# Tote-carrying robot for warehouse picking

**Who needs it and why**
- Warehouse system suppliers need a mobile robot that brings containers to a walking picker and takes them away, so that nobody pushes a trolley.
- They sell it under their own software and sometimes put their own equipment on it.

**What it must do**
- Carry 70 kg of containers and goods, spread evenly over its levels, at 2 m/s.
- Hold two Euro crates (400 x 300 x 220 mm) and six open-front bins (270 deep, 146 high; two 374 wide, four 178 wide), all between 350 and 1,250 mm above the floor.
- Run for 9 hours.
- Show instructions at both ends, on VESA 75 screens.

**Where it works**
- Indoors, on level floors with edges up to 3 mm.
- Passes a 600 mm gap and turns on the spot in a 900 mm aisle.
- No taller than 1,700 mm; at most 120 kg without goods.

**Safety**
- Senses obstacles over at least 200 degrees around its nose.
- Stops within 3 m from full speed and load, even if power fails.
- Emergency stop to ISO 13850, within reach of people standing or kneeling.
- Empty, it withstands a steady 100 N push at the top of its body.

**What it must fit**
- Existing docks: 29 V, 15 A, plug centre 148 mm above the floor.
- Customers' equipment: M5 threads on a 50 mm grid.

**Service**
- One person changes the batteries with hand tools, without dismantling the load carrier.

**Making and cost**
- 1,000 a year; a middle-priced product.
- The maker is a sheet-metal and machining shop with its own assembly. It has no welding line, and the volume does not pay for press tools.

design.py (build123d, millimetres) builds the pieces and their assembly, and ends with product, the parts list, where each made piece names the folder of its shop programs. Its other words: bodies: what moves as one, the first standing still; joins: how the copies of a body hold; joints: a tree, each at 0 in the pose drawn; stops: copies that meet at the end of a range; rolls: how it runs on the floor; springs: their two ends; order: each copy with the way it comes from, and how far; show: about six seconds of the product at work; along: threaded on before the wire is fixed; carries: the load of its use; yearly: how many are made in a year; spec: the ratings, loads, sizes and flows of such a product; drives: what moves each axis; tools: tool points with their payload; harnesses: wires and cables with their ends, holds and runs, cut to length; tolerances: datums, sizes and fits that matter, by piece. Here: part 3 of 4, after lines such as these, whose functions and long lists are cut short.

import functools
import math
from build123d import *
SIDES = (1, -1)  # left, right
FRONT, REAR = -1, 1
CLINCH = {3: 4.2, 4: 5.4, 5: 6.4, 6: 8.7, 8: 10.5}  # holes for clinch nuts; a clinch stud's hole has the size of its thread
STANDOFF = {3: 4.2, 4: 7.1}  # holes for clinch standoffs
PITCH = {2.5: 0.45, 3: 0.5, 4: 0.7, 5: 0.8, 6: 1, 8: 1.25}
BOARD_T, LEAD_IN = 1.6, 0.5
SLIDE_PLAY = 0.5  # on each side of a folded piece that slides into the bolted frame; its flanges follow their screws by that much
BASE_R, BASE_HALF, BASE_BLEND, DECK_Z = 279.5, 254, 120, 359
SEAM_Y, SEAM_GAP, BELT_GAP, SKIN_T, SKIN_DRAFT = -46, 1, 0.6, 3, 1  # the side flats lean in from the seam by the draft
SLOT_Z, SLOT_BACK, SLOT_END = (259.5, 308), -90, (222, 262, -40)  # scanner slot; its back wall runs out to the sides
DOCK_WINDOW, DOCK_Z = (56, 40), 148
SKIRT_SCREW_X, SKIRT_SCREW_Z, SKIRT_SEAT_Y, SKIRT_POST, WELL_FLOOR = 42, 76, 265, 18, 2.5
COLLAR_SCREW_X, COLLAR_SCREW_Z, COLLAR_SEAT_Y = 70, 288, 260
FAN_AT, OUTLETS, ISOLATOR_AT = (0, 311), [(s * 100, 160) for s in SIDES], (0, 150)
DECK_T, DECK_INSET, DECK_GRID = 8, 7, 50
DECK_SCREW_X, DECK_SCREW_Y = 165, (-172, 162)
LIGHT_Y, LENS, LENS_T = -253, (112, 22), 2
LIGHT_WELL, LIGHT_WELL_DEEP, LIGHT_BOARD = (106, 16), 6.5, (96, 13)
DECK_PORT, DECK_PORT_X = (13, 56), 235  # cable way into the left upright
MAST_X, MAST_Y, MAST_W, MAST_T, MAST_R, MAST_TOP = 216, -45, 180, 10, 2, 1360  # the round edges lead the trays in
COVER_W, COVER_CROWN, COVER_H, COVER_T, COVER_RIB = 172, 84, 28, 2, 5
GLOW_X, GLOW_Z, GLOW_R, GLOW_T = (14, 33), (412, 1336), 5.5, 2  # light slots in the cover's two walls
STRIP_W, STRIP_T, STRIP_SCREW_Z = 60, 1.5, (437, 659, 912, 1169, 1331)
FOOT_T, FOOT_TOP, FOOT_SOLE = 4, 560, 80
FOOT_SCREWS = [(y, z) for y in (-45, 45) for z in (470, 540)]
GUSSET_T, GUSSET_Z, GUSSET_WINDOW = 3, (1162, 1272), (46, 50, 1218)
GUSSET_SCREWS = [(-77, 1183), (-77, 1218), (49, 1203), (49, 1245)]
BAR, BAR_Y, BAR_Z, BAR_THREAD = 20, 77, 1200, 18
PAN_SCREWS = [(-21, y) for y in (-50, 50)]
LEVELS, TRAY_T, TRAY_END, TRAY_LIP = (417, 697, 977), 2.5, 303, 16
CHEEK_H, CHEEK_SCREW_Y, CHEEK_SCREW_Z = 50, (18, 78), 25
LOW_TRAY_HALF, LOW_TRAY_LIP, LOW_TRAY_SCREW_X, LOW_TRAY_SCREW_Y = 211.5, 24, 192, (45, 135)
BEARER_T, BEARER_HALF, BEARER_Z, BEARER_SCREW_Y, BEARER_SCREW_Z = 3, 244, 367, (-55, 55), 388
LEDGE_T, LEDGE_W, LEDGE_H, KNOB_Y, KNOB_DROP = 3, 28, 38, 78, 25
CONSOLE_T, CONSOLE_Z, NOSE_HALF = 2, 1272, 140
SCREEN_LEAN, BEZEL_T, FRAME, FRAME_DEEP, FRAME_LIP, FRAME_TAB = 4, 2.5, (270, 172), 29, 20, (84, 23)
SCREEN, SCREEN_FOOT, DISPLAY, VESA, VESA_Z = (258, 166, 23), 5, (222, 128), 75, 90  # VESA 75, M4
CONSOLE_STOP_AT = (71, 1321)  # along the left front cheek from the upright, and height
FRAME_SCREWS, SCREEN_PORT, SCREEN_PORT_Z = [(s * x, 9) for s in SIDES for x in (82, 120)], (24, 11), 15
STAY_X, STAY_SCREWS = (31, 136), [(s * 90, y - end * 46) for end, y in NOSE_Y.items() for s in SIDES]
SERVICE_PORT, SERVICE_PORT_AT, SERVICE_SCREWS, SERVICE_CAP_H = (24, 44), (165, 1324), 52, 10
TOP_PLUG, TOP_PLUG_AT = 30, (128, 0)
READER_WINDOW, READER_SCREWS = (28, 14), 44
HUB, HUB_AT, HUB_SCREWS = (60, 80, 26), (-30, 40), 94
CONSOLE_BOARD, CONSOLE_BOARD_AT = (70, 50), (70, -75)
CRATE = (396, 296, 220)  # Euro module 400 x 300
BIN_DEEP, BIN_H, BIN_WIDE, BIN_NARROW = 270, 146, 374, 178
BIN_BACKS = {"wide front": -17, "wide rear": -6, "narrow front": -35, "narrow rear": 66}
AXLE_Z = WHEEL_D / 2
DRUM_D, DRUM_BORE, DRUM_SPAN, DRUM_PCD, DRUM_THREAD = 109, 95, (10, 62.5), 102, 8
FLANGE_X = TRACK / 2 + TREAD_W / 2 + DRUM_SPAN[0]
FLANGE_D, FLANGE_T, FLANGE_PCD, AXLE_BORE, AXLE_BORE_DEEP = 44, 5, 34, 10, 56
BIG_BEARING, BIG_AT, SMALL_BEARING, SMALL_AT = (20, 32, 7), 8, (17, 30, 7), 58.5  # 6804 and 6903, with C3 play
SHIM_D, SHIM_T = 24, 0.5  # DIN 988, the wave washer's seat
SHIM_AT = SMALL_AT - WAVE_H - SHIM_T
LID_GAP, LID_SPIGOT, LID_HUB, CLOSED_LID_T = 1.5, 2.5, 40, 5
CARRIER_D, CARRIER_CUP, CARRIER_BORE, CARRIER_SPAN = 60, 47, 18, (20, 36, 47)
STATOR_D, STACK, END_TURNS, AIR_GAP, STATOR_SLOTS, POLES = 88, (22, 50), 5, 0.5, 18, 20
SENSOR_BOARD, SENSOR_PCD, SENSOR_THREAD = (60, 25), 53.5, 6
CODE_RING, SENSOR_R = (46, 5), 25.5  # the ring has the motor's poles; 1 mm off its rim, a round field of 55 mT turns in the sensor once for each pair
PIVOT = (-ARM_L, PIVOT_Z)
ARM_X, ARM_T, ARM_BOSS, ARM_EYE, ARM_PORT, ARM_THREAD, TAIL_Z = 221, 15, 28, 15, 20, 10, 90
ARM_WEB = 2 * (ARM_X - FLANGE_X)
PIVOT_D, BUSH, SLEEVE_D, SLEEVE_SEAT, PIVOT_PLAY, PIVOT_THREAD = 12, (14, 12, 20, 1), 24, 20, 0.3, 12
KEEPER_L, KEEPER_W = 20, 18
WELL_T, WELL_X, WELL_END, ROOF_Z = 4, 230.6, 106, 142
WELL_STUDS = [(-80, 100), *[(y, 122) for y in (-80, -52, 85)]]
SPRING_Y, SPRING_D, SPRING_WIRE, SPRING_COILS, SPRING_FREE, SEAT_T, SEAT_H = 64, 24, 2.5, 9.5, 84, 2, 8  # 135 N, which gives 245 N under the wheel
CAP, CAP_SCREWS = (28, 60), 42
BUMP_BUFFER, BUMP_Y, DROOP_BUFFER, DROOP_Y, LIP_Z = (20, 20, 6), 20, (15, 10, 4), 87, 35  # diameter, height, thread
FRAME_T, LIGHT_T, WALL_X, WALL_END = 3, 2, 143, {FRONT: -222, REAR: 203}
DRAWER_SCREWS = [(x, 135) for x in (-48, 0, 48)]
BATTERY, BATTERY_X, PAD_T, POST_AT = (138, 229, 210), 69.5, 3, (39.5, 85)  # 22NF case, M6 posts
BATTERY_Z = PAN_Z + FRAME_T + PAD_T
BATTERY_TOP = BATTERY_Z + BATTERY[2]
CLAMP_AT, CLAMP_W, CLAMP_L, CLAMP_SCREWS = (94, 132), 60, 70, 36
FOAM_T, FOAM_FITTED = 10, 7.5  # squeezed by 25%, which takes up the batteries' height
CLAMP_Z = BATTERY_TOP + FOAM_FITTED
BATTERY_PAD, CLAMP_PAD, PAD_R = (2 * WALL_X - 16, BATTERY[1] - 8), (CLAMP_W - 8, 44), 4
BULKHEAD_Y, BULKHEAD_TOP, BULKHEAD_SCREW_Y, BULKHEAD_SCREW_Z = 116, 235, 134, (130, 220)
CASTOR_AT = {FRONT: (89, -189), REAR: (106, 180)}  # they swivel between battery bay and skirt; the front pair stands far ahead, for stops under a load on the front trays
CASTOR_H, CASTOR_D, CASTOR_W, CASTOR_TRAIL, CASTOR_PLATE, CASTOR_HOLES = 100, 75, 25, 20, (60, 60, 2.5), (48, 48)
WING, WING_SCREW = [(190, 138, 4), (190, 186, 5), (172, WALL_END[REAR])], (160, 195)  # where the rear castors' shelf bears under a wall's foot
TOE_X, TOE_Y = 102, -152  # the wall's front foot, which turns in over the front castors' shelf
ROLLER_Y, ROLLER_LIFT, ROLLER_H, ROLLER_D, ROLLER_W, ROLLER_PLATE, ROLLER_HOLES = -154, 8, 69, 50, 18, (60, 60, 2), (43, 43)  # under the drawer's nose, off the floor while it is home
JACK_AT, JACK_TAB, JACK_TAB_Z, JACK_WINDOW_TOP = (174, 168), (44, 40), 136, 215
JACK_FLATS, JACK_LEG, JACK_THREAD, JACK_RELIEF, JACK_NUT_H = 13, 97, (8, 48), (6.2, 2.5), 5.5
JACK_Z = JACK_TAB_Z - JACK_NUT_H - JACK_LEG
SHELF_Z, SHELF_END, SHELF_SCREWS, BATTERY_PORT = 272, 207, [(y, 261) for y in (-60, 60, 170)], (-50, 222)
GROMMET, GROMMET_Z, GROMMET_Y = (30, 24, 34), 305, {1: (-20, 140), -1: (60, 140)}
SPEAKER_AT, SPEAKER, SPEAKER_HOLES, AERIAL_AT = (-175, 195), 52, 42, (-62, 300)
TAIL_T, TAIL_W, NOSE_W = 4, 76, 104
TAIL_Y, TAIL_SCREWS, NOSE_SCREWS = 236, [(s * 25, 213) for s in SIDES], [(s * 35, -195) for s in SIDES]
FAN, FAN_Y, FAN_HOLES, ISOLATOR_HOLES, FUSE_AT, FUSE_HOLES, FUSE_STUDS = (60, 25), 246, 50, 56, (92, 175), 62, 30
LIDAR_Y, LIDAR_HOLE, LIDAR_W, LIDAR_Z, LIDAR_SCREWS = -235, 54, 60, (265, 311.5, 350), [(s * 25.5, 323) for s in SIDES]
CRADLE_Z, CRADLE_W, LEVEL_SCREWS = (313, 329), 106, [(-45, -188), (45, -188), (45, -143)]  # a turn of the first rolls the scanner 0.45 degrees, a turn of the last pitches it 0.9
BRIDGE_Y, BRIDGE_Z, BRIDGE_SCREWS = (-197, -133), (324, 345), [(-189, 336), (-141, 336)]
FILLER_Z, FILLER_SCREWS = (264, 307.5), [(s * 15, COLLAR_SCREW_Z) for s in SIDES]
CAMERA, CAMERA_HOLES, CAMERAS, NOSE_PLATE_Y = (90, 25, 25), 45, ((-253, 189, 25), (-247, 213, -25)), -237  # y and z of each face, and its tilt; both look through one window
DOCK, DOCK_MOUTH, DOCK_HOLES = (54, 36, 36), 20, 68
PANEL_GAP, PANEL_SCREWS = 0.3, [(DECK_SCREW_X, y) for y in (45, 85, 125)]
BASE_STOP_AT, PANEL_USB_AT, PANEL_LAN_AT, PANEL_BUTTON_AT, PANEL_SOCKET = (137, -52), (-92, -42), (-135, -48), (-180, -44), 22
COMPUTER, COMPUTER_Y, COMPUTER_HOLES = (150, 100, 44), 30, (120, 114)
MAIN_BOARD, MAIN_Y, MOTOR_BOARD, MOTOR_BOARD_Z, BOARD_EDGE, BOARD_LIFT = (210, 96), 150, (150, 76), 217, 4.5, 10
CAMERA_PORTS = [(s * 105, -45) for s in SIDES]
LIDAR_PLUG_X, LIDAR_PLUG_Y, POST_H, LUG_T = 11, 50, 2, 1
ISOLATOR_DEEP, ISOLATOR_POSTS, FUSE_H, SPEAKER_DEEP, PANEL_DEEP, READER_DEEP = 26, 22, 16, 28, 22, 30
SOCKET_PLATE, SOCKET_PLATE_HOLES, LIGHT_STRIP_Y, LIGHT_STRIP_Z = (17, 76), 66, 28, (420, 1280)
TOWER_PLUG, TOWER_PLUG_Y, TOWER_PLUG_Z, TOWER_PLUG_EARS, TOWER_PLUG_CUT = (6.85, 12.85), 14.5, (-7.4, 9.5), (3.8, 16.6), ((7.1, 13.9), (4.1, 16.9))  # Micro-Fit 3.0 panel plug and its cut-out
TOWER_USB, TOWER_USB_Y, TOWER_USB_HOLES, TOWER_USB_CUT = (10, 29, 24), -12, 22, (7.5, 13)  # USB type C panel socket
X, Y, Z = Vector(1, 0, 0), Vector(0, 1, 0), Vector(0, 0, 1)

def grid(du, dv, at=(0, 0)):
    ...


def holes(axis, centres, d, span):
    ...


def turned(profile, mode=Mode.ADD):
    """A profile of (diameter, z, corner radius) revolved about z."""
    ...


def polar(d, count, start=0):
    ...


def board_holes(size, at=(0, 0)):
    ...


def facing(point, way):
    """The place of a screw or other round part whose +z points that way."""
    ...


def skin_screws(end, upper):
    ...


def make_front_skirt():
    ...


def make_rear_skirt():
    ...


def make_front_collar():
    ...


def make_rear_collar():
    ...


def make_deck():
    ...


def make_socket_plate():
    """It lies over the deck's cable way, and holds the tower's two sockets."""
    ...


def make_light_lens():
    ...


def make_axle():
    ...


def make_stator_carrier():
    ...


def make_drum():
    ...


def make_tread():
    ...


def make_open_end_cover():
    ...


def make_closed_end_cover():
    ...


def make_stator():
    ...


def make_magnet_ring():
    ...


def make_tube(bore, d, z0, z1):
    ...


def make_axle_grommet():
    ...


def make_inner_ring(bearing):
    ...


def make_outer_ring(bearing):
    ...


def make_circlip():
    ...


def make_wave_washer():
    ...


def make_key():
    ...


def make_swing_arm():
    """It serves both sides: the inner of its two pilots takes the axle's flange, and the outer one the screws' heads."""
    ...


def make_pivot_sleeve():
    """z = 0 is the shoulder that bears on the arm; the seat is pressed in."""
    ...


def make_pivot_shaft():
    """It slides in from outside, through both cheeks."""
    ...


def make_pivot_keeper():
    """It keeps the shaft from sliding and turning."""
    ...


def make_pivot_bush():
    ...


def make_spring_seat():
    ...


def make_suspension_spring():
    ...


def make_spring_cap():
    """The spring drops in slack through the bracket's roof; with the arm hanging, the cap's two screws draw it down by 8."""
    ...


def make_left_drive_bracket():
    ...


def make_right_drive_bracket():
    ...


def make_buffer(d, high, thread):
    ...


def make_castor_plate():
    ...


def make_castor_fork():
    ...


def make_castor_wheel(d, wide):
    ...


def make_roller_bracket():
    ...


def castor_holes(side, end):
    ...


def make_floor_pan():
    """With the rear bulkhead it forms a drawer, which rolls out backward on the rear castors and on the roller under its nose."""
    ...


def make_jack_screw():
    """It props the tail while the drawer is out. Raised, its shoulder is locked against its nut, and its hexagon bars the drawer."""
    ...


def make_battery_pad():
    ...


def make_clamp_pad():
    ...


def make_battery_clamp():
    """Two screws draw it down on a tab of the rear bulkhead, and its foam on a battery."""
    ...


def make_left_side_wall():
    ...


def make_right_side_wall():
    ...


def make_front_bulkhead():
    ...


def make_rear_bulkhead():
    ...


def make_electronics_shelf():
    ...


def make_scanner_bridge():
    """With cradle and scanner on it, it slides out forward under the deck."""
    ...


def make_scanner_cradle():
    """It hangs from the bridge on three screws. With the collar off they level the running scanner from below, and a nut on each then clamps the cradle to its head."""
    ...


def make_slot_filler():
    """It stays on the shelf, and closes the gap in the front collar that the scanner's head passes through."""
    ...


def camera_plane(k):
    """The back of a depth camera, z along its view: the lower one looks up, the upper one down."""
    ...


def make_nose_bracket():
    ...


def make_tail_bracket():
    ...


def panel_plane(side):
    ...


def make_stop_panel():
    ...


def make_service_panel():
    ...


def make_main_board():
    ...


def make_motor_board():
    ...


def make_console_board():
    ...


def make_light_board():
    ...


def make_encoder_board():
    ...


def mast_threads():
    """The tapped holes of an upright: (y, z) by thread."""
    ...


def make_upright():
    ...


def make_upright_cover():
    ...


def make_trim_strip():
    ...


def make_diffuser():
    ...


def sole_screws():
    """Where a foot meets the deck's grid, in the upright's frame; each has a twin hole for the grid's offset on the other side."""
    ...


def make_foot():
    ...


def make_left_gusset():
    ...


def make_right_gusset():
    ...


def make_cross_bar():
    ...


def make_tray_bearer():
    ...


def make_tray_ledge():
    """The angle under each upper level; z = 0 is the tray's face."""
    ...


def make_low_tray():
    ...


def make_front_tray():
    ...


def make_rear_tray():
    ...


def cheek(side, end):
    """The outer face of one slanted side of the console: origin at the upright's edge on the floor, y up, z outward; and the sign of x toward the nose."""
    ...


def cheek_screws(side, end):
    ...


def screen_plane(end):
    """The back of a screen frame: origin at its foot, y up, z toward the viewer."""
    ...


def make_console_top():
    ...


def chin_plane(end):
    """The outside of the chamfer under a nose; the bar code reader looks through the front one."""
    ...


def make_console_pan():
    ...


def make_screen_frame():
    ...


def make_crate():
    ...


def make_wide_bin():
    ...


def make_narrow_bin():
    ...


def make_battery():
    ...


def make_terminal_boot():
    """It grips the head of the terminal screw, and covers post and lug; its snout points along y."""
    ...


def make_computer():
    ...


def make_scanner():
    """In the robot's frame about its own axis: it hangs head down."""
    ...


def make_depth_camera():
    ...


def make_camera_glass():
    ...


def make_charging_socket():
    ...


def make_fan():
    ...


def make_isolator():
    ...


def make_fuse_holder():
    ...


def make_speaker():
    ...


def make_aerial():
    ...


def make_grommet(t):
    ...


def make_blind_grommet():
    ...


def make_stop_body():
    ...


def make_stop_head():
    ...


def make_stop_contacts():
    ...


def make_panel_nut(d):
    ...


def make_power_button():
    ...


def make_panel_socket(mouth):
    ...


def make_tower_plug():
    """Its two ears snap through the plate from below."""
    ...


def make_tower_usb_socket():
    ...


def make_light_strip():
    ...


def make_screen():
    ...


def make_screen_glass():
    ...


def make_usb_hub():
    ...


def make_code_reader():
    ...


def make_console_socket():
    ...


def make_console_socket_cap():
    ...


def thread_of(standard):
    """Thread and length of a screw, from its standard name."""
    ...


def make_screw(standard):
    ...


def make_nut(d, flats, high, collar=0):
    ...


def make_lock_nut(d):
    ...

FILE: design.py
def make_clinch_nut(d):
    body, high = {3: (6.3, 1.5), 4: (7.9, 2), 5: (8.7, 2), 6: (11, 4), 8: (12.7, JACK_NUT_H)}[d]
    with BuildPart() as nut:
        turned([(d, -0.9), (CLINCH[d], -0.9), (CLINCH[d], 0), (body, 0), (body, high), (d, high)])
    return nut.part


def make_stud(d, length):
    with BuildPart() as stud:
        turned([(0, 0), (d, 0), (d, length - 0.12 * d), (0.77 * d, length), (0, length)])
    return stud.part


def make_tray_knob():
    with BuildPart() as knob:
        turned([(0, -12), (6, -12), (6, 0), (13, 0), (13, 8), (24, 10), (24, 19, 2), (0, 19)])
        holes("Z", polar(27, 6), 7, (8, 19))
    return knob.part


# ---------------------------------------------------------------- where each copy stands; left before right, front before rear

ENDS = (FRONT, REAR)
HALF_TURN = Rot(0, 0, 180)
HERE = [Location()]
HUBS = [Plane((s * FLANGE_X, 0, AXLE_Z), -s * Y, -s * X).location for s in SIDES]
ARMS = [Plane((s * ARM_X, 0, AXLE_Z), Y, X).location for s in SIDES]
CAPS = [Pos(s * ARM_X, SPRING_Y, ROOF_Z + WELL_T) for s in SIDES]
CLAMPS = [Pos(s * CLAMP_AT[0], CLAMP_AT[1], CLAMP_Z) for s in SIDES]
POSTS = [Pos(s * (BATTERY_X - POST_AT[0]), e * POST_AT[1], BATTERY_TOP) * Rot(0, 0, s * 90 * (e == FRONT)) for e in ENDS for s in SIDES]  # y: the way that the lead leaves
MASTS = [Pos(MAST_X, MAST_Y), Pos(-MAST_X, MAST_Y) * HALF_TURN]
CASTORS = [Pos(s * CASTOR_AT[e][0], CASTOR_AT[e][1], CASTOR_H) for s in SIDES for e in ENDS]
ROLLER_PLACE, PLATE_PLACE = Pos(0, ROLLER_Y, ROLLER_LIFT + ROLLER_H), Pos(DECK_PORT_X, MAST_Y, DECK_Z)
SCREENS = [screen_plane(e).location for e in ENDS]
EYES = [camera_plane(0).location, camera_plane(1).location * HALF_TURN]
STOPS = [panel_plane(1).location * Pos(*BASE_STOP_AT), cheek(1, FRONT)[0].location * Pos(-CONSOLE_STOP_AT[0], CONSOLE_STOP_AT[1])]
BATTERIES = [Pos(BATTERY_X, 0, BATTERY_Z), Pos(-BATTERY_X, 0, BATTERY_Z) * HALF_TURN]
WALL_OUT, BAY_FLOOR, CONSOLE_FLOOR = WALL_X + FRAME_T, CASTOR_H + FRAME_T, CONSOLE_Z + CONSOLE_T
SPEAKERS = [Plane((s * WALL_OUT, *SPEAKER_AT), s * Y, s * X).location for s in SIDES]
DOCK_PLACE = Plane((0, NOSE_PLATE_Y, DOCK_Z), X, -Y).location
FAN_PLACE, ISOLATOR_PLACE, FUSE_PLACE = (Plane((x, y, z), -X, Y).location for (x, z), y in ((FAN_AT, FAN_Y), (ISOLATOR_AT, TAIL_Y), (FUSE_AT, BULKHEAD_Y + FRAME_T)))
USB_PLACE, LAN_PLACE, BUTTON_PLACE = (panel_plane(-1).location * Pos(*at) for at in (PANEL_USB_AT, PANEL_LAN_AT, PANEL_BUTTON_AT))
READER_PLACE = chin_plane(FRONT).offset(-CONSOLE_T).location
SERVICE_PLACE = cheek(1, REAR)[0].location * Pos(*SERVICE_PORT_AT, -CONSOLE_T)


def on_sides(x, points, way=1):
    """Places at (y, z) on both sides of the robot, facing outward."""
    return [facing((s * x, y, z), way * s * X) for s in SIDES for y, z in points]


def on_top(z, points, way=1):
    return [facing((x, y, z), way * Z) for x, y in points]


def within(frames, places):
    return [frame * place for frame in frames for place in places]


def on_masts(x, points, way):
    return within(MASTS, [facing((x, y, z), way * X) for y, z in points])


def pair(apart, along="x", at=0):
    return [(s * apart / 2, at) if along == "x" else (at, s * apart / 2) for s in SIDES]


PLACES = {
    "Floor pan": HERE, "Left side wall": HERE, "Right side wall": HERE, "Front bulkhead": HERE, "Rear bulkhead": HERE, "Electronics shelf": HERE,
    "Scanner bridge": HERE, "Scanner cradle": HERE, "Slot filler": HERE,
    "Nose bracket": HERE, "Tail bracket": HERE, "Stop panel": HERE, "Service panel": HERE, "Left drive bracket": HERE, "Right drive bracket": HERE,
    "Front skirt": HERE, "Rear skirt": HERE, "Front collar": HERE, "Rear collar": HERE, "Deck": HERE, "Console pan": HERE, "Console top": HERE,
    "Battery pad": [Pos(0, 0, BATTERY_Z - PAD_T)],
    "Battery clamp": CLAMPS,
    "Clamp pad": within(CLAMPS, [Pos(0, CLAMP_PAD[1] / 2 + 4 - CLAMP_L, -FOAM_FITTED)]),
    "Terminal boot": POSTS,
    "Battery": BATTERIES,
    "Castor plate": CASTORS,
    "Castor fork": CASTORS,
    "Castor wheel": within(CASTORS, [facing((0, CASTOR_TRAIL, CASTOR_D / 2 - CASTOR_H), X)]),
    "Castor nut": [Pos(x, y, BAY_FLOOR + FRAME_T * (e == FRONT and abs(x) > TOE_X)) for s in SIDES for e in ENDS for x, y in castor_holes(s, e)],
    "Roller bracket": [ROLLER_PLACE],
    "Roller wheel": [ROLLER_PLACE * facing((0, 0, ROLLER_D / 2 - ROLLER_H), X)],
    "Roller nut": within([ROLLER_PLACE], on_top(FRAME_T, grid(*ROLLER_HOLES))),
    "Jack screw": on_top(JACK_Z, pair(2 * JACK_AT[0], at=JACK_AT[1])),
    "Axle": HUBS, "Stator carrier": HUBS, "Drum": HUBS, "Tread": HUBS, "Open end cover": HUBS, "Closed end cover": HUBS, "Motor stator": HUBS, "Motor rotor": HUBS, "Carrier key": HUBS,
    "Axle grommet": HUBS,
    "Encoder ring": within(HUBS, [Pos(0, 0, DRUM_SPAN[0] + LID_SPIGOT)]),
    "Encoder board": within(HUBS, [Pos(0, 0, CARRIER_SPAN[0]) * Rot(0, 180, 0)]),
    "Located bearing inner ring": within(HUBS, [Pos(0, 0, BIG_AT)]),
    "Located bearing outer ring": within(HUBS, [Pos(0, 0, BIG_AT)]),
    "Floating bearing inner ring": within(HUBS, [Pos(0, 0, SMALL_AT)]),
    "Floating bearing outer ring": within(HUBS, [Pos(0, 0, SMALL_AT)]),
    "Circlip": within(HUBS, [Pos(0, 0, BIG_AT + BIG_BEARING[2])]),
    "Shim": within(HUBS, [Pos(0, 0, SHIM_AT)]),
    "Wave washer": within(HUBS, [Pos(0, 0, SHIM_AT + SHIM_T)]),
    "Swing arm": ARMS,
    "Pivot sleeve": on_sides(ARM_X - ARM_T / 2, [PIVOT], -1),
    "Pivot shaft": on_sides(WELL_X + WELL_T, [PIVOT], -1),
    "Pivot keeper": [Plane((s * (WELL_X + WELL_T), *PIVOT), Y, s * X).location for s in SIDES],
    "Outer pivot bush": on_sides(WELL_X - PIVOT_PLAY - BUSH[3], [PIVOT]),
    "Inner pivot bush": on_sides(WALL_OUT + WELL_T + PIVOT_PLAY + BUSH[3], [PIVOT], -1),
    "Spring seat": on_top(TAIL_Z, pair(2 * ARM_X, at=SPRING_Y)) + on_top(ROOF_Z + WELL_T, pair(2 * ARM_X, at=SPRING_Y), -1),
    "Suspension spring": on_top(TAIL_Z + SEAT_T, pair(2 * ARM_X, at=SPRING_Y)),
    "Spring cap": CAPS,
    "Bump buffer": on_top(ROOF_Z, pair(2 * ARM_X, at=BUMP_Y), -1),
    "Droop buffer": on_top(LIP_Z, pair(2 * ARM_X, at=DROOP_Y)),

    "Skirt standoff": on_sides(WELL_X, [(SEAM_Y, SKIRT_SCREW_Z)]),
    "Motor board standoff": on_sides(WALL_X, board_holes(MOTOR_BOARD, (0, MOTOR_BOARD_Z))),
    "Main board standoff": on_top(SHELF_Z - LIGHT_T, board_holes(MAIN_BOARD, (0, MAIN_Y))),
    "Console board standoff": on_top(CONSOLE_Z, board_holes(CONSOLE_BOARD, CONSOLE_BOARD_AT)),
    "Motor board": [Plane((s * (WALL_X + BOARD_LIFT), 0, MOTOR_BOARD_Z), s * Y, s * X).location for s in SIDES],
    "Main board": [Pos(0, MAIN_Y, SHELF_Z - LIGHT_T + BOARD_LIFT)],
    "Console board": [Pos(*CONSOLE_BOARD_AT, CONSOLE_Z + BOARD_LIFT)],
    "Light board": [Pos(0, LIGHT_Y, DECK_Z - LIGHT_WELL_DEEP)],
    "Light lens": [Pos(0, LIGHT_Y, DECK_Z - LENS_T)],
    "Wall grommet": [facing((s * WALL_X, y, GROMMET_Z), s * X) for s in SIDES for y in GROMMET_Y[s]],
    "Shelf grommet": on_top(SHELF_Z - LIGHT_T, [BATTERY_PORT, *CAMERA_PORTS]),
    "Computer": [Pos(0, COMPUTER_Y, SHELF_Z)],
    "Laser scanner": [Pos(0, LIDAR_Y)],
    "Levelling nut": on_top(CRADLE_Z[0] + LIGHT_T, LEVEL_SCREWS),
    "Depth camera": EYES, "Camera window": EYES,
    "Charging socket": [DOCK_PLACE], "Fan": [FAN_PLACE], "Battery isolator": [ISOLATOR_PLACE], "Fuse holder": [FUSE_PLACE], "Speaker": SPEAKERS,
    "Aerial": on_sides(WALL_OUT, [AERIAL_AT]),
    "Aerial nut": on_sides(WALL_X, [AERIAL_AT], -1),
    "Emergency stop body": STOPS, "Emergency stop head": STOPS, "Emergency stop nut": STOPS, "Emergency stop contacts": STOPS,
    "Power button": [BUTTON_PLACE], "Power button nut": [BUTTON_PLACE], "USB socket": [USB_PLACE], "Ethernet socket": [LAN_PLACE], "Socket nut": [USB_PLACE, LAN_PLACE],
    "Socket plate": [PLATE_PLACE], "Tower plug": [PLATE_PLACE * Pos(0, TOWER_PLUG_Y)], "Tower USB socket": [PLATE_PLACE * Pos(0, TOWER_USB_Y)],
    "Foot": MASTS, "Upright": MASTS, "Upright cover": MASTS, "Trim strip": MASTS, "Left gusset": MASTS[:1], "Right gusset": MASTS[1:], "Tray bearer": MASTS,
    "Diffuser": within(MASTS, [Pos(*p) for p in pair(COVER_CROWN - 2 * COVER_T - GLOW_T, "y")]),
    "Light strip": within(MASTS, [Pos(*p) for p in pair(2 * LIGHT_STRIP_Y, "y", MAST_T)]),
    "Cross bar": [Pos(0, MAST_Y + BAR_Y, BAR_Z)],
    "Tray ledge": within(MASTS, [Pos(0, 0, z) for z in LEVELS[1:]]),
    "Tray knob": on_masts(-LEDGE_T, [(s * KNOB_Y, z - KNOB_DROP) for z in LEVELS[1:] for s in SIDES], -1),
    "Low tray": [Pos(0, 0, LEVELS[0]), Pos(0, 0, LEVELS[0]) * HALF_TURN],
    "Front tray": [Pos(0, MAST_Y, z) for z in LEVELS[1:]],
    "Rear tray": [Pos(0, MAST_Y, z) * HALF_TURN for z in LEVELS[1:]],
    "Screen frame": SCREENS,
    "Touchscreen": within(SCREENS, [Pos(0, 0, BEZEL_T)]),
    "Touchscreen glass": within(SCREENS, [Pos(0, 0, BEZEL_T)]),
    "USB hub": [Pos(*HUB_AT, CONSOLE_FLOOR)], "Code reader": [READER_PLACE], "Console socket": [SERVICE_PLACE], "Console socket cap": [SERVICE_PLACE],
    "Blind grommet": [Pos(*TOP_PLUG_AT, MAST_TOP)],
    "Crate": [Pos(0, e * (CRATE[1] + 1) / 2, LEVELS[0]) for e in ENDS],
    "Wide bin": [Pos(0, BIN_BACKS["wide front"], LEVELS[2]), Pos(0, BIN_BACKS["wide rear"], LEVELS[1]) * HALF_TURN],
    "Narrow bin": [Pos(x, y, LEVELS[1]) for x, y in pair(BIN_NARROW + 4, at=BIN_BACKS["narrow front"])]
                  + [Pos(x, y, LEVELS[2]) * HALF_TURN for x, y in pair(BIN_NARROW + 4, at=BIN_BACKS["narrow rear"])],
}

SCREWS = {
    "Pan screw": ("ISO7380 M6x12", on_top(BAY_FLOOR, DRAWER_SCREWS)),
    "Battery clamp screw": ("ISO7380 M5x12", within(CLAMPS, on_top(FRAME_T, pair(CLAMP_SCREWS)))),
    "Bulkhead screw": ("ISO7380 M6x12", on_sides(WALL_OUT, [(-BULKHEAD_SCREW_Y, z) for z in BULKHEAD_SCREW_Z])),
    "Drawer screw": ("ISO7380 M6x12", on_sides(WALL_OUT, [(BULKHEAD_SCREW_Y, z) for z in BULKHEAD_SCREW_Z])),
    "Wall foot screw": ("ISO7380 M6x12", on_top(BAY_FLOOR + FRAME_T, pair(2 * WING_SCREW[0], at=WING_SCREW[1]))),
    "Roller screw": ("ISO7380 M6x16", within([ROLLER_PLACE], on_top(-ROLLER_PLATE[2], grid(*ROLLER_HOLES), -1))),
    "Castor screw": ("ISO7380 M6x16", within(CASTORS, on_top(-CASTOR_PLATE[2], grid(*CASTOR_HOLES), -1))),
    "Shelf screw": ("ISO7380 M4x8", on_sides(WALL_OUT, SHELF_SCREWS)),
    "Bridge screw": ("ISO7380 M4x8", on_sides(WALL_OUT, BRIDGE_SCREWS)),
    "Nose bracket screw": ("ISO7380 M6x12", on_top(BAY_FLOOR + FRAME_T, NOSE_SCREWS)),
    "Tail bracket screw": ("ISO7380 M6x12", on_top(CASTOR_H, TAIL_SCREWS, -1)),
    "Panel screw": ("ISO10642 M3x8", on_top(DECK_Z - DECK_T, [(s * x, y) for s in SIDES for x, y in PANEL_SCREWS])),
    "Encoder board screw": ("ISO4762 M2.5x6", within(HUBS, on_top(CARRIER_SPAN[0] - BOARD_T, polar(SENSOR_PCD, 3, 30), -1))),
    "Open cover screw": ("ISO10642 M3x10", within(HUBS, on_top(FLANGE_T + LID_GAP, polar(DRUM_PCD, 6), -1))),
    "Closed cover screw": ("ISO10642 M3x10", within(HUBS, on_top(DRUM_SPAN[1] + CLOSED_LID_T, polar(DRUM_PCD, 6)))),
    "Axle screw": ("ISO4762 M5x12", within(HUBS, on_top(-ARM_WEB, polar(FLANGE_PCD, 4, 45), -1))),
    "Seat stud": ("ISO4026 M5x16", on_top(TAIL_Z + SEAT_H, pair(2 * ARM_X, at=SPRING_Y))),
    "Seat screw": ("ISO7380 M5x10", within(CAPS, [Pos(0, 0, FRAME_T)])),
    "Spring cap screw": ("ISO7380 M5x20", within(CAPS, on_top(FRAME_T, pair(CAP_SCREWS, "y")))),
    "Bump buffer screw": ("ISO7380 M6x10", on_top(ROOF_Z + WELL_T, pair(2 * ARM_X, at=BUMP_Y))),
    "Droop buffer screw": ("ISO7380 M4x8", on_top(LIP_Z - WELL_T, pair(2 * ARM_X, at=DROOP_Y), -1)),
    "Pivot screw": ("ISO7380 M6x12", within(PLACES["Pivot keeper"], [Pos(0, 0, LIGHT_T)])),
    "Keeper screw": ("ISO7380 M4x6", within(PLACES["Pivot keeper"], [Pos(KEEPER_L, 0, LIGHT_T)])),
    "Motor board screw": ("ISO7380 M3x6", within(PLACES["Motor board"], on_top(BOARD_T, board_holes(MOTOR_BOARD)))),
    "Main board screw": ("ISO7380 M3x6", within(PLACES["Main board"], on_top(BOARD_T, board_holes(MAIN_BOARD)))),
    "Console board screw": ("ISO7380 M3x6", within(PLACES["Console board"], on_top(BOARD_T, board_holes(CONSOLE_BOARD)))),
    "Computer screw": ("ISO7380 M4x8", within(PLACES["Computer"], on_top(2, grid(*COMPUTER_HOLES)))),
    "Scanner screw": ("ISO7380 M3x6", [facing((x, LIDAR_Y + LIDAR_W / 2 + LIGHT_T, z), Y) for x, z in LIDAR_SCREWS]),
    "Levelling screw": ("ISO7380 M4x20", on_top(CRADLE_Z[0], LEVEL_SCREWS, -1)),
    "Filler screw": ("ISO7380 M4x8", [facing((x, SLOT_BACK + SKIN_T - LIGHT_T, z), -Y) for x, z in FILLER_SCREWS]),
    "Camera screw": ("ISO7380 M3x6", within(EYES, on_top(-FRAME_T, pair(CAMERA_HOLES), -1))),
    "Charging socket screw": ("ISO7380 M4x10", within([DOCK_PLACE], on_top(4, pair(DOCK_HOLES)))),
    "Fan screw": ("ISO7380 M4x30", within([FAN_PLACE], on_top(FAN[1], grid(FAN_HOLES, FAN_HOLES)))),
    "Isolator screw": ("ISO7380 M4x10", within([ISOLATOR_PLACE], on_top(4, pair(ISOLATOR_HOLES, "y")))),
    "Battery terminal screw": ("ISO4017 M6x12", within(POSTS, [Pos(0, 0, POST_H + LUG_T)])),
    "Fuse terminal screw": ("ISO7380 M5x8", within([FUSE_PLACE], on_top(FUSE_H + LUG_T, pair(FUSE_STUDS, "y")))),
    "Isolator terminal screw": ("ISO7380 M5x8", within([ISOLATOR_PLACE], on_top(-ISOLATOR_DEEP - LUG_T, pair(ISOLATOR_POSTS), -1))),
    "Speaker screw": ("ISO7380 M3x6", within(SPEAKERS, on_top(2, grid(SPEAKER_HOLES, SPEAKER_HOLES)))),
    "Skirt screw": ("ISO7380 M4x8", [facing((x, e * (SKIRT_SEAT_Y + WELL_FLOOR), z), e * Y) for e in ENDS for x, z in skin_screws(e, False)]),
    "Seam screw": ("ISO7380 M4x12", on_sides(WELL_X + SKIRT_POST + SKIN_T + 0.05, [(SEAM_Y, SKIRT_SCREW_Z)])),
    "Front collar screw": ("ISO7380 M4x8", [facing((x, SLOT_BACK, z), -Y) for x, z in skin_screws(FRONT, True)]),
    "Rear collar screw": ("ISO7380 M4x8", [facing((x, COLLAR_SEAT_Y + WELL_FLOOR, z), Y) for x, z in skin_screws(REAR, True)]),
    "Deck screw": ("ISO10642 M6x16", on_top(DECK_Z, [(s * DECK_SCREW_X, y) for s in SIDES for y in DECK_SCREW_Y])),
    "Socket plate screw": ("ISO7380 M3x8", within([PLATE_PLACE], on_top(LIGHT_T, pair(SOCKET_PLATE_HOLES, "y")))),
    "Tower USB screw": ("ISO7380 M3x6", within(PLACES["Tower USB socket"], on_top(LIGHT_T, pair(TOWER_USB_HOLES, "y")))),
    "Sole screw": ("ISO7380 M5x10", on_top(DECK_Z + FOOT_T, [(s * (MAST_X + x), y - DECK_GRID) for s in SIDES for x, y in sole_screws()])),
    "Foot screw": ("ISO7380 M6x12", on_masts(-FOOT_T, FOOT_SCREWS, -1)),
    "Bearer screw": ("ISO7380 M6x16", on_masts(-FOOT_T - BEARER_T, [(y, BEARER_SCREW_Z) for y in BEARER_SCREW_Y], -1)),
    "Gusset screw": ("ISO7380 M5x12", on_sides(MAST_X - GUSSET_T, [(MAST_Y + y, z) for y, z in GUSSET_SCREWS], -1)),
    "Cross bar screw": ("ISO10642 M6x25", on_sides(MAST_X + MAST_T, [(MAST_Y + BAR_Y, BAR_Z)])),
    "Cover screw": ("ISO7380 M4x10", on_masts(MAST_T + COVER_T, mast_threads()[4], 1)),
    "Trim screw": ("ISO7380 M3x6", on_masts(MAST_T + COVER_H, [(0, z) for z in STRIP_SCREW_Z], 1)),
    "Low tray screw": ("ISO10642 M3x6", within(PLACES["Low tray"], on_top(0, [(s * LOW_TRAY_SCREW_X, -y) for s in SIDES for y in LOW_TRAY_SCREW_Y]))),
    "Tray screw": ("ISO7380 M5x12", on_sides(MAST_X - SLIDE_PLAY - TRAY_T, [(MAST_Y + e * y, z + CHEEK_SCREW_Z) for z in LEVELS[1:] for e in ENDS for y in CHEEK_SCREW_Y], -1)),
    "Console pan screw": ("ISO7380 M4x8", within(MASTS, on_top(CONSOLE_FLOOR, PAN_SCREWS))),
    "Console top screw": ("ISO7380 M4x8", [cheek(s, e)[0].location * Pos(*p) for s in SIDES for e in ENDS for p in cheek_screws(s, e)]),
    "Stay screw": ("ISO7380 M4x8", on_top(CONSOLE_Z, STAY_SCREWS, -1)),
    "Frame screw": ("ISO7380 M4x8", within(SCREENS, on_top(-CONSOLE_T, FRAME_SCREWS, -1))),
    "Screen screw": ("ISO7380 M4x8", within(SCREENS, on_top(0, grid(VESA, VESA, (0, VESA_Z)), -1))),
    "Reader screw": ("ISO7380 M3x6", within([READER_PLACE], on_top(CONSOLE_T, pair(READER_SCREWS, at=-3)))),
    "Console socket screw": ("ISO7380 M3x6", within([SERVICE_PLACE], on_top(CONSOLE_T, pair(SERVICE_SCREWS, "y")))),
}
PLACES.update({name: places for name, (_, places) in SCREWS.items()})

# Clinch studs with lock nuts: thread, length, grip, the sheets that hold them, and their places. Their heads lie flush
WALLS, BULKHEADS, SHELF = ["Left side wall-1", "Right side wall-1"], ["Front bulkhead-1", "Rear bulkhead-1"], ["Electronics shelf-1"]
GUSSETS = ["Left gusset-1", "Right gusset-1"]
STUDS = {
    "Drive bracket": (6, 16, FRAME_T + WELL_T, WALLS, on_sides(WALL_X, WELL_STUDS)),
    "Fuse holder": (4, 12, FRAME_T + 4, ["Rear bulkhead-1"], within([FUSE_PLACE], on_top(-FRAME_T, pair(FUSE_HOLES, "y")))),
    "Hub": (4, 10, CONSOLE_T + 2, ["Console pan-1"], within(PLACES["USB hub"], on_top(-CONSOLE_T, pair(HUB_SCREWS, "y")))),
}
# Sheet thinner than its screw's diameter has a clinch nut: the grip, and the sheets that hold the nuts
CLINCHED = {
    "Pan screw": (2 * FRAME_T, ["Floor pan-1"]), "Bulkhead screw": (2 * FRAME_T, BULKHEADS[:1]), "Skirt screw": (WELL_FLOOR + FRAME_T, BULKHEADS),
    "Drawer screw": (2 * FRAME_T + SLIDE_PLAY, BULKHEADS[1:]), "Wall foot screw": (2 * FRAME_T, BULKHEADS[1:]),
    "Levelling screw": (BRIDGE_Z[0] + FRAME_T - CRADLE_Z[0], ["Scanner bridge-1"]), "Filler screw": (2 * LIGHT_T, SHELF),
    "Nose bracket screw": (2 * FRAME_T, ["Front bulkhead-1"]), "Tail bracket screw": (TAIL_T + FRAME_T, ["Tail bracket-1"]), "Deck screw": (DECK_T + FRAME_T, WALLS),
    "Shelf screw": (FRAME_T + SLIDE_PLAY + LIGHT_T, SHELF), "Computer screw": (2 + LIGHT_T, SHELF), "Front collar screw": (SKIN_T + LIGHT_T, SHELF), "Rear collar screw": (WELL_FLOOR + LIGHT_T, SHELF),
    "Bridge screw": (2 * FRAME_T + SLIDE_PLAY, ["Scanner bridge-1"]), "Charging socket screw": (4 + FRAME_T, ["Nose bracket-1"]), "Panel screw": (FRAME_T + LIGHT_T, ["Stop panel-1", "Service panel-1"]),
    "Console pan screw": (CONSOLE_T + GUSSET_T, GUSSETS), "Console top screw": (2 * CONSOLE_T, ["Console pan-1"]), "Stay screw": (2 * CONSOLE_T, ["Console top-1"]),
    "Frame screw": (CONSOLE_T + BEZEL_T, ["Screen frame-1", "Screen frame-2"]), "Fan screw": (FAN[1] + LIGHT_T, SHELF),
    "Battery clamp screw": (2 * FRAME_T, ["Rear bulkhead-1"]), "Spring cap screw": (FRAME_T + WELL_T, ["Left drive bracket-1", "Right drive bracket-1"]),
}
PRESSED_INTO = {}


def press_in(name, places, sheets):
    """Adds copies of a clinch part, shared evenly among the sheets in their order."""
    for k, place in enumerate(places):
        PLACES.setdefault(name, []).append(place)
        PRESSED_INTO[f"{name}-{len(PLACES[name])}"] = sheets[k * len(sheets) // len(places)]


for held, (_, _, grip, sheets, studs) in STUDS.items():
    press_in(f"{held} stud", studs, sheets)
    PLACES[f"{held} nut"] = within(studs, [Pos(0, 0, grip)])
for screw_name, (grip, sheets) in CLINCHED.items():
    press_in(f"M{thread_of(SCREWS[screw_name][0])[0]:g} clinch nut", within(PLACES[screw_name], on_top(-grip, [(0, 0)], -1)), sheets)
press_in("M8 clinch nut", on_top(JACK_TAB_Z, pair(2 * JACK_AT[0], at=JACK_AT[1]), -1), WALLS)


def placed(name, shape=None):
    return [place * (shape or make_screw(SCREWS[name][0])) for place in PLACES[name]]


if __name__ == "__main__":
    assembly = Compound(children=[
        make_floor_pan(),  # Floor pan-1
        make_left_side_wall(),  # Left side wall-1
        make_right_side_wall(),  # Right side wall-1
        make_front_bulkhead(),  # Front bulkhead-1
        make_rear_bulkhead(),  # Rear bulkhead-1
        make_electronics_shelf(),  # Electronics shelf-1
        make_scanner_bridge(),  # Scanner bridge-1
        make_scanner_cradle(),  # Scanner cradle-1
        make_slot_filler(),  # Slot filler-1
        make_nose_bracket(),  # Nose bracket-1
        make_tail_bracket(),  # Tail bracket-1
        make_stop_panel(),  # Stop panel-1
        make_service_panel(),  # Service panel-1
        make_left_drive_bracket(),  # Left drive bracket-1
        make_right_drive_bracket(),  # Right drive bracket-1
        make_front_skirt(),  # Front skirt-1
        make_rear_skirt(),  # Rear skirt-1
        make_front_collar(),  # Front collar-1
        make_rear_collar(),  # Rear collar-1
        make_deck(),  # Deck-1
        make_console_pan(),  # Console pan-1
        make_console_top(),  # Console top-1
        *placed("Battery pad", make_battery_pad()),  # Battery pad
        *placed("Battery clamp", make_battery_clamp()),  # Battery clamp
        *placed("Clamp pad", make_clamp_pad()),  # Clamp pad
        *placed("Battery", make_battery()),  # Battery
        *placed("Terminal boot", make_terminal_boot()),  # Terminal boot
        *placed("Castor plate", make_castor_plate()),  # Castor plate
        *placed("Castor fork", make_castor_fork()),  # Castor fork
        *placed("Castor wheel", make_castor_wheel(CASTOR_D, CASTOR_W)),  # Castor wheel
        *placed("Castor nut", make_lock_nut(6)),  # Castor nut
        *placed("Roller bracket", make_roller_bracket()),  # Roller bracket
        *placed("Roller wheel", make_castor_wheel(ROLLER_D, ROLLER_W)),  # Roller wheel
        *placed("Roller nut", make_lock_nut(6)),  # Roller nut
        *placed("Jack screw", make_jack_screw()),  # Jack screw
        *placed("Axle", make_axle()),  # Axle
        *placed("Stator carrier", make_stator_carrier()),  # Stator carrier
        *placed("Drum", make_drum()),  # Drum
        *placed("Tread", make_tread()),  # Tread
        *placed("Open end cover", make_open_end_cover()),  # Open end cover
        *placed("Closed end cover", make_closed_end_cover()),  # Closed end cover
        *placed("Motor stator", make_stator()),  # Motor stator
        *placed("Motor rotor", make_magnet_ring()),  # Motor rotor
        *placed("Carrier key", make_key()),  # Carrier key
        *placed("Axle grommet", make_axle_grommet()),  # Axle grommet
        *placed("Encoder ring", make_tube(LID_HUB, CODE_RING[0], 0, CODE_RING[1])),  # Encoder ring
        *placed("Encoder board", make_encoder_board()),  # Encoder board
        *placed("Located bearing inner ring", make_inner_ring(BIG_BEARING)),  # Located bearing inner ring
        *placed("Located bearing outer ring", make_outer_ring(BIG_BEARING)),  # Located bearing outer ring
        *placed("Floating bearing inner ring", make_inner_ring(SMALL_BEARING)),  # Floating bearing inner ring
        *placed("Floating bearing outer ring", make_outer_ring(SMALL_BEARING)),  # Floating bearing outer ring
        *placed("Circlip", make_circlip()),  # Circlip
        *placed("Shim", make_tube(SMALL_BEARING[0] + 0.1, SHIM_D, 0, SHIM_T)),  # Shim
        *placed("Wave washer", make_wave_washer()),  # Wave washer
        *placed("Swing arm", make_swing_arm()),  # Swing arm
        *placed("Pivot sleeve", make_pivot_sleeve()),  # Pivot sleeve
        *placed("Pivot shaft", make_pivot_shaft()),  # Pivot shaft
        *placed("Pivot keeper", make_pivot_keeper()),  # Pivot keeper
        *placed("Outer pivot bush", make_pivot_bush()),  # Outer pivot bush
        *placed("Inner pivot bush", make_pivot_bush()),  # Inner pivot bush
        *placed("Spring seat", make_spring_seat()),  # Spring seat
        *placed("Suspension spring", make_suspension_spring()),  # Suspension spring
        *placed("Spring cap", make_spring_cap()),  # Spring cap
        *placed("Bump buffer", make_buffer(*BUMP_BUFFER)),  # Bump buffer
        *placed("Droop buffer", make_buffer(*DROOP_BUFFER)),  # Droop buffer
        *placed("Skirt standoff", make_tube(4, STANDOFF[4], 0, SKIRT_POST)),  # Skirt standoff
        *placed("Motor board standoff", make_tube(3, STANDOFF[3], 0, BOARD_LIFT)),  # Motor board standoff
        *placed("Main board standoff", make_tube(3, STANDOFF[3], 0, BOARD_LIFT)),  # Main board standoff
        *placed("Console board standoff", make_tube(3, STANDOFF[3], 0, BOARD_LIFT)),  # Console board standoff
        *placed("Motor board", make_motor_board()),  # Motor board
        *placed("Main board", make_main_board()),  # Main board
        *placed("Console board", make_console_board()),  # Console board
        *placed("Light board", make_light_board()),  # Light board
        *placed("Light lens", make_light_lens()),  # Light lens
        *placed("Wall grommet", make_grommet(FRAME_T)),  # Wall grommet
        *placed("Shelf grommet", make_grommet(LIGHT_T)),  # Shelf grommet
        *placed("Computer", make_computer()),  # Computer
        *placed("Laser scanner", make_scanner()),  # Laser scanner
        *placed("Levelling nut", make_lock_nut(4)),  # Levelling nut
        *placed("Depth camera", make_depth_camera()),  # Depth camera
        *placed("Camera window", make_camera_glass()),  # Camera window
        *placed("Charging socket", make_charging_socket()),  # Charging socket
        *placed("Fan", make_fan()),  # Fan
        *placed("Battery isolator", make_isolator()),  # Battery isolator
        *placed("Fuse holder", make_fuse_holder()),  # Fuse holder
        *placed("Speaker", make_speaker()),  # Speaker
        *placed("Aerial", make_aerial()),  # Aerial
        *placed("Aerial nut", make_nut(6, 10, 3)),  # Aerial nut
        *placed("Emergency stop body", make_stop_body()),  # Emergency stop body
        *placed("Emergency stop head", make_stop_head()),  # Emergency stop head
        *placed("Emergency stop nut", make_panel_nut(16)),  # Emergency stop nut
        *placed("Emergency stop contacts", make_stop_contacts()),  # Emergency stop contacts
        *placed("Power button", make_power_button()),  # Power button
        *placed("Power button nut", make_panel_nut(16)),  # Power button nut
        *placed("USB socket", make_panel_socket((12.5, 5.5))),  # USB socket
        *placed("Ethernet socket", make_panel_socket((12, 10))),  # Ethernet socket
        *placed("Socket nut", make_panel_nut(PANEL_SOCKET)),  # Socket nut
        *placed("Socket plate", make_socket_plate()),  # Socket plate
        *placed("Tower plug", make_tower_plug()),  # Tower plug
        *placed("Tower USB socket", make_tower_usb_socket()),  # Tower USB socket
        *placed("Foot", make_foot()),  # Foot
        *placed("Upright", make_upright()),  # Upright
        *placed("Upright cover", make_upright_cover()),  # Upright cover
        *placed("Trim strip", make_trim_strip()),  # Trim strip
        *placed("Left gusset", make_left_gusset()),  # Left gusset
        *placed("Right gusset", make_right_gusset()),  # Right gusset
        *placed("Tray bearer", make_tray_bearer()),  # Tray bearer
        *placed("Diffuser", make_diffuser()),  # Diffuser
        *placed("Light strip", make_light_strip()),  # Light strip
        *placed("Cross bar", make_cross_bar()),  # Cross bar
        *placed("Tray ledge", make_tray_ledge()),  # Tray ledge
        *placed("Tray knob", make_tray_knob()),  # Tray knob
        *placed("Low tray", make_low_tray()),  # Low tray
        *placed("Front tray", make_front_tray()),  # Front tray
        *placed("Rear tray", make_rear_tray()),  # Rear tray
        *placed("Screen frame", make_screen_frame()),  # Screen frame
        *placed("Touchscreen", make_screen()),  # Touchscreen
        *placed("Touchscreen glass", make_screen_glass()),  # Touchscreen glass
        *placed("USB hub", make_usb_hub()),  # USB hub
        *placed("Code reader", make_code_reader()),  # Code reader
        *placed("Console socket", make_console_socket()),  # Console socket
        *placed("Console socket cap", make_console_socket_cap()),  # Console socket cap
        *placed("Blind grommet", make_blind_grommet()),  # Blind grommet
        *placed("Crate", make_crate()),  # Crate
        *placed("Wide bin", make_wide_bin()),  # Wide bin
        *placed("Narrow bin", make_narrow_bin()),  # Narrow bin
        *placed("Pan screw"),  # Pan screw
        *placed("Battery clamp screw"),  # Battery clamp screw
        *placed("Bulkhead screw"),  # Bulkhead screw
        *placed("Drawer screw"),  # Drawer screw
        *placed("Wall foot screw"),  # Wall foot screw
        *placed("Roller screw"),  # Roller screw
        *placed("Castor screw"),  # Castor screw
        *placed("Shelf screw"),  # Shelf screw
        *placed("Bridge screw"),  # Bridge screw
        *placed("Nose bracket screw"),  # Nose bracket screw
        *placed("Tail bracket screw"),  # Tail bracket screw
        *placed("Panel screw"),  # Panel screw
        *placed("Encoder board screw"),  # Encoder board screw
        *placed("Open cover screw"),  # Open cover screw
        *placed("Closed cover screw"),  # Closed cover screw
        *placed("Axle screw"),  # Axle screw
        *placed("Seat stud"),  # Seat stud
        *placed("Seat screw"),  # Seat screw
        *placed("Spring cap screw"),  # Spring cap screw
        *placed("Bump buffer screw"),  # Bump buffer screw
        *placed("Droop buffer screw"),  # Droop buffer screw
        *placed("Pivot screw"),  # Pivot screw
        *placed("Keeper screw"),  # Keeper screw
        *placed("Motor board screw"),  # Motor board screw
        *placed("Main board screw"),  # Main board screw
        *placed("Console board screw"),  # Console board screw
        *placed("Computer screw"),  # Computer screw
        *placed("Scanner screw"),  # Scanner screw
        *placed("Levelling screw"),  # Levelling screw
        *placed("Filler screw"),  # Filler screw
        *placed("Camera screw"),  # Camera screw
        *placed("Charging socket screw"),  # Charging socket screw
        *placed("Fan screw"),  # Fan screw
        *placed("Isolator screw"),  # Isolator screw
        *placed("Battery terminal screw"),  # Battery terminal screw
        *placed("Fuse terminal screw"),  # Fuse terminal screw
        *placed("Isolator terminal screw"),  # Isolator terminal screw
        *placed("Speaker screw"),  # Speaker screw
        *placed("Skirt screw"),  # Skirt screw
        *placed("Seam screw"),  # Seam screw
        *placed("Front collar screw"),  # Front collar screw
        *placed("Rear collar screw"),  # Rear collar screw
        *placed("Deck screw"),  # Deck screw
        *placed("Socket plate screw"),  # Socket plate screw
        *placed("Tower USB screw"),  # Tower USB screw
        *placed("Sole screw"),  # Sole screw
        *placed("Foot screw"),  # Foot screw
        *placed("Bearer screw"),  # Bearer screw
        *placed("Gusset screw"),  # Gusset screw
        *placed("Cross bar screw"),  # Cross bar screw
        *placed("Cover screw"),  # Cover screw
        *placed("Trim screw"),  # Trim screw
        *placed("Low tray screw"),  # Low tray screw
        *placed("Tray screw"),  # Tray screw
        *placed("Console pan screw"),  # Console pan screw
        *placed("Console top screw"),  # Console top screw
        *placed("Stay screw"),  # Stay screw
        *placed("Frame screw"),  # Frame screw
        *placed("Screen screw"),  # Screen screw
        *placed("Reader screw"),  # Reader screw

        *placed("Console socket screw"),  # Console socket screw
        *placed("Drive bracket stud", make_stud(*STUDS["Drive bracket"][:2])),  # Drive bracket stud
        *placed("Drive bracket nut", make_lock_nut(6)),  # Drive bracket nut
        *placed("Fuse holder stud", make_stud(*STUDS["Fuse holder"][:2])),  # Fuse holder stud
        *placed("Fuse holder nut", make_lock_nut(4)),  # Fuse holder nut
        *placed("Hub stud", make_stud(*STUDS["Hub"][:2])),  # Hub stud
        *placed("Hub nut", make_lock_nut(4)),  # Hub nut
        *placed("M5 clinch nut", make_clinch_nut(5)),  # M5 clinch nut
        *placed("M6 clinch nut", make_clinch_nut(6)),  # M6 clinch nut
        *placed("M8 clinch nut", make_clinch_nut(8)),  # M8 clinch nut
        *placed("M4 clinch nut", make_clinch_nut(4)),  # M4 clinch nut
        *placed("M3 clinch nut", make_clinch_nut(3)),  # M3 clinch nut
    ])


# ---------------------------------------------------------------- the product

STEEL, SHEET_ALLOY, PLATE_ALLOY, TURNING_STEEL, SKIN_RESIN = "mild steel S235", "aluminium 5052-H32", "aluminium 6061-T6", "free-cutting steel 11SMnPb30", "PC-ABS V0"
STRONG_STEEL = "structural steel S355"  # the cold-forming grade S355MC
WHITE, GREY, BLACK, ZINC = "#ececea paint", "#505054 paint", "black plastic", "zinc steel"
MADE = [
    (STEEL, ZINC, ["Floor pan", "Left side wall", "Right side wall", "Battery clamp", "Electronics shelf", "Scanner bridge", "Scanner cradle", "Socket plate", "Tail bracket", "Drum",
                   "Pivot keeper", "Spring cap"]),
    (STEEL, GREY, ["Nose bracket", "Tray bearer", "Tray ledge"]),
    (STEEL, WHITE, ["Left gusset", "Right gusset"]),
    (STRONG_STEEL, ZINC, ["Left drive bracket", "Right drive bracket", "Front bulkhead", "Rear bulkhead"]),
    (STRONG_STEEL, GREY, ["Stop panel", "Service panel"]),
    (STRONG_STEEL, WHITE, ["Foot"]),
    (SHEET_ALLOY, GREY, ["Low tray", "Front tray", "Rear tray"]),
    (SHEET_ALLOY, "#6a6a6c paint", ["Trim strip"]),
    (SHEET_ALLOY, WHITE, ["Console pan", "Console top", "Screen frame", "Slot filler"]),
    (PLATE_ALLOY, "aluminium", ["Swing arm", "Stator carrier", "Open end cover", "Closed end cover", "Spring seat", "Cross bar"]),
    (PLATE_ALLOY, "#48484c paint", ["Deck"]),
    (PLATE_ALLOY, "#222228 paint", ["Upright"]),
    ("aluminium 6063-T6", WHITE, ["Upright cover"]),
    ("steel C45", "blackened steel", ["Axle"]),
    (TURNING_STEEL, "blackened steel", ["Pivot sleeve"]),
    (TURNING_STEEL, ZINC, ["Jack screw"]),
    ("stainless steel 303", "stainless steel", ["Pivot shaft"]),
    ("spring steel", "blackened steel", ["Suspension spring"]),
    ("TPU", "#b4b4b0 plastic", ["Tread"]),
    ("rubber EPDM", "black rubber", ["Battery pad"]),
    ("foam", "black rubber", ["Clamp pad"]),
    (SKIN_RESIN, "#55555a plastic", ["Front skirt", "Rear skirt"]),
    (SKIN_RESIN, "#ececea plastic", ["Front collar", "Rear collar"]),
    ("acrylic", "#d8d8dc plastic", ["Diffuser"]),
    ("acrylic", "#c8d0ff plastic", ["Light lens"]),
    ("FR4", "green", ["Main board", "Motor board", "Encoder board", "Light board", "Console board"]),
]
BLACK_SCREWS = ("Skirt screw", "Seam screw", "Deck screw", "Cover screw", "Trim screw", "Console top screw", "Screen screw", "Reader screw")
LOCKS = {"Castor screw": "", "Roller screw": "",  # they have lock nuts
         **{f"{unit} terminal screw": " with captive spring washer" for unit in ("Battery", "Fuse", "Isolator")}}  # the washers are left undrawn
MOTOR = "frameless outer-rotor brushless torque motor 95 x 28, 24 V, 4.5 N m, 9 N m peak"
CASTOR = "short-trail swivel castor, top plate 60 x 60, 75 x 25 polyurethane, double ball race, 75 kg"
ROLLER = "fixed apparatus castor, 50 x 18 rubber on a plastic hub, plate 60 x 60, 40 kg"
STOP = "latching mushroom switch for emergency stop, 30 mm head on a tall collar, M16, twist release, 2 NC"
EYE = "stereo depth camera 90 x 25 x 25, USB 3, 5 V 2 W"
TOUCH = "touchscreen monitor 10.1 inch with built-in USB graphics (DisplayLink), 5 V 5 W, VESA 75"  # touch and power on one USB cable


def bought(name, material, finish, grams, threads=None):
    return {"bought": name, "material": material, "finish": finish, "grams": grams, **({"threads": threads} if threads else {})}


def threads(d, points, z0, z1, male=False):
    return [{"male": male, "d": d, "pitch": PITCH.get(d, 1), "from": [x, y, z0], "to": [x, y, z1]} for x, y in points]


PIECES = {
    **{name: {"folder": name.lower().replace(" ", "_"), "material": material, "finish": finish} for material, finish, names in MADE for name in names},
    **{name: {"bought": standard + LOCKS.get(name, " with nylon patch"), "finish": "blackened steel" if name in BLACK_SCREWS else ZINC} for name, (standard, _) in SCREWS.items()},
    **{f"{board} board standoff": {"bought": f"STANDOFF M3x{BOARD_LIFT}"} for board in ("Motor", "Main", "Console")},
    **{f"{which} bearing {ring} ring": bought("deep-groove ball bearing {}-2RS C3, {} x {} x {}".format(number, *size), "bearing steel 100Cr6", "steel", grams)
       for which, number, size in (("Located", 6804, BIG_BEARING), ("Floating", 6903, SMALL_BEARING)) for ring, grams in (("inner", 6), ("outer", 12))},
    **{f"{which} pivot bush": bought("flanged plain bush 12 x 14 x 12, flange 20, plastic", "acetal (POM)", "grey plastic", 1) for which in ("Outer", "Inner")},
    "Skirt standoff": {"bought": f"STANDOFF M4x{SKIRT_POST}"},
    **{f"M{d} clinch nut": {"bought": f"CLINCH M{d}"} for d in (3, 4, 5, 6)},
    "M8 clinch nut": bought("self-clinching nut M8 for a 10.5 hole, PEM S-M8-1", "steel", ZINC, 3.5, threads(8, [(0, 0)], JACK_NUT_H, -0.9)),
    **{f"{held} stud": {"bought": f"STUD M{d}x{length}"} for held, (d, length, *_) in STUDS.items()},
    **{f"{held} nut": {"bought": f"ISO10511 M{d}"} for held, (d, *_) in STUDS.items()},
    **{f"{held} nut": {"bought": f"ISO10511 M{d}"} for held, d in (("Castor", 6), ("Roller", 6), ("Levelling", 4))},
    "Castor plate": bought(CASTOR, ZINC, ZINC, 105),
    "Castor fork": bought(CASTOR, ZINC, ZINC, 150),
    "Castor wheel": bought(CASTOR, "PA6", "grey plastic", 90),  # a polyurethane tyre on a nylon hub
    "Roller bracket": bought(ROLLER, ZINC, ZINC, 101),
    "Roller wheel": bought(ROLLER, "PP", "black rubber", 30),  # a rubber tyre on a plastic hub
    "Motor stator": bought(MOTOR, "electrical steel M270-35A", "copper", 800),
    "Motor rotor": bought(MOTOR, "steel", "nickel", 180),
    "Encoder ring": bought(f"encoder magnet ring {CODE_RING[0]} x {LID_HUB} x {CODE_RING[1]}, sintered NdFeB N35SH, {POLES} radial poles", "steel", "nickel", 15),
    "Carrier key": bought("parallel key DIN 6885 A 4 x 4 x 10", "steel C45", "steel", 1.2),
    "Circlip": {**bought("shaft circlip DIN 471 20 x 1.2, groove 19 x 1.3", "spring steel", "blackened steel", 1.3), "flexible": True},
    "Wave washer": bought("wave spring washer for a 17 shaft, 21 x 17.3 x 0.3, free height 2.3, 45 N at 1.5", "spring steel", "blackened steel", 0.3),
    "Shim": bought("shim ring DIN 988 17 x 24 x 0.5", "spring steel", "steel", 0.9),
    "Bump buffer": bought("polyurethane stop buffer {} x {}, 90 Shore A, tapped M{}".format(*BUMP_BUFFER), "TPU", "black rubber", 15, threads(6, [(0, 0)], 0, 8)),
    "Droop buffer": bought("rubber stop buffer {} x {}, tapped M{}".format(*DROOP_BUFFER), "rubber NR", "black rubber", 5, threads(4, [(0, 0)], 0, 6)),
    "Terminal boot": bought("insulating boot for an M6 battery terminal with ring lug", "rubber EPDM", "black rubber", 3),
    "Axle grommet": bought("split rubber strain relief grommet for a 10 hole and a 5 cable", "rubber EPDM", "black rubber", 0.6),
    "Wall grommet": bought("rubber grommet 30 x 24 x 3", "rubber EPDM", "black rubber", 3),
    "Shelf grommet": bought("rubber grommet 30 x 24 x 2", "rubber EPDM", "black rubber", 3),
    "Blind grommet": bought("blind rubber grommet 30 x 2", "rubber EPDM", "#b8b8b8 plastic", 4),
    "Battery": bought("sealed lead-acid battery 12 V 55 Ah, 22NF", "ABS", "#38383c plastic", 17000, threads(6, pair(2 * POST_AT[1], "y", -POST_AT[0]), BATTERY[2] + POST_H, BATTERY[2] + POST_H - 12)),
    "Computer": bought("fanless industrial computer 24 V 35 W, 8 GB, 120 GB, Wi-Fi", "aluminium", "#303034 paint", 950),
    "Laser scanner": bought("2D laser scanner, 220 degrees, 25 m, 15 Hz, 24 V 4 W", "aluminium", BLACK, 250,
                            [{"male": False, "d": 3, "pitch": 0.5, "from": [x, LIDAR_W / 2, z], "to": [x, LIDAR_W / 2 - 5, z]} for x, z in LIDAR_SCREWS]),
    "Depth camera": bought(EYE, "aluminium", "aluminium", 68, threads(3, pair(CAMERA_HOLES), 0, 5)),
    "Camera window": bought(EYE, "glass", BLACK, 4),
    "Charging socket": bought("blind-mate docking socket 30 V 20 A, floating contacts, with leads", "PA6", BLACK, 70),
    "Fan": bought("axial fan 60 x 60 x 25, 24 V 2 W, 38 m3/h", "PBT-GF30", BLACK, 60),
    "Battery isolator": bought("battery isolator switch 48 V 100 A, flange mount", "PA6", "red plastic", 130, threads(5, pair(ISOLATOR_POSTS), -ISOLATOR_DEEP, 10 - ISOLATOR_DEEP)),
    "Fuse holder": bought("bolt-down fuse holder with MIDI fuse 32 V 30 A", "PA6", BLACK, 45, threads(5, pair(FUSE_STUDS, "y"), FUSE_H, FUSE_H - 10)),
    "Speaker": bought("full-range loudspeaker 52 x 52 x 30, 8 ohm, 5 W", "steel", BLACK, 90),
    "Aerial": bought("stub aerial 2.4 and 5 GHz, bulkhead SMA", "ABS", BLACK, 9, threads(6, [(0, 0)], 0, -11, male=True)),
    "Aerial nut": {"bought": "ISO4035 M6"},
    "Emergency stop body": bought(STOP, "PA6", "#e6d23c plastic", 6, threads(16, [(0, 0)], -9.5, -0.5, male=True)),
    "Emergency stop head": bought(STOP, "PA6", "#d03a28 plastic", 6),
    "Emergency stop nut": bought(STOP, "PA6", "grey plastic", 1.5, threads(16, [(0, 0)], -6, -2)),
    "Emergency stop contacts": bought(STOP, "PA6", "grey plastic", 5),
    "Power button": bought("panel push button 16 mm, momentary, lit ring 24 V", "stainless steel 304", "stainless steel", 14, threads(16, [(0, 0)], -PANEL_DEEP, -0.5, male=True)),
    "Power button nut": bought("panel nut M16 x 1", "brass", "nickel", 4, threads(16, [(0, 0)], -6, -2)),
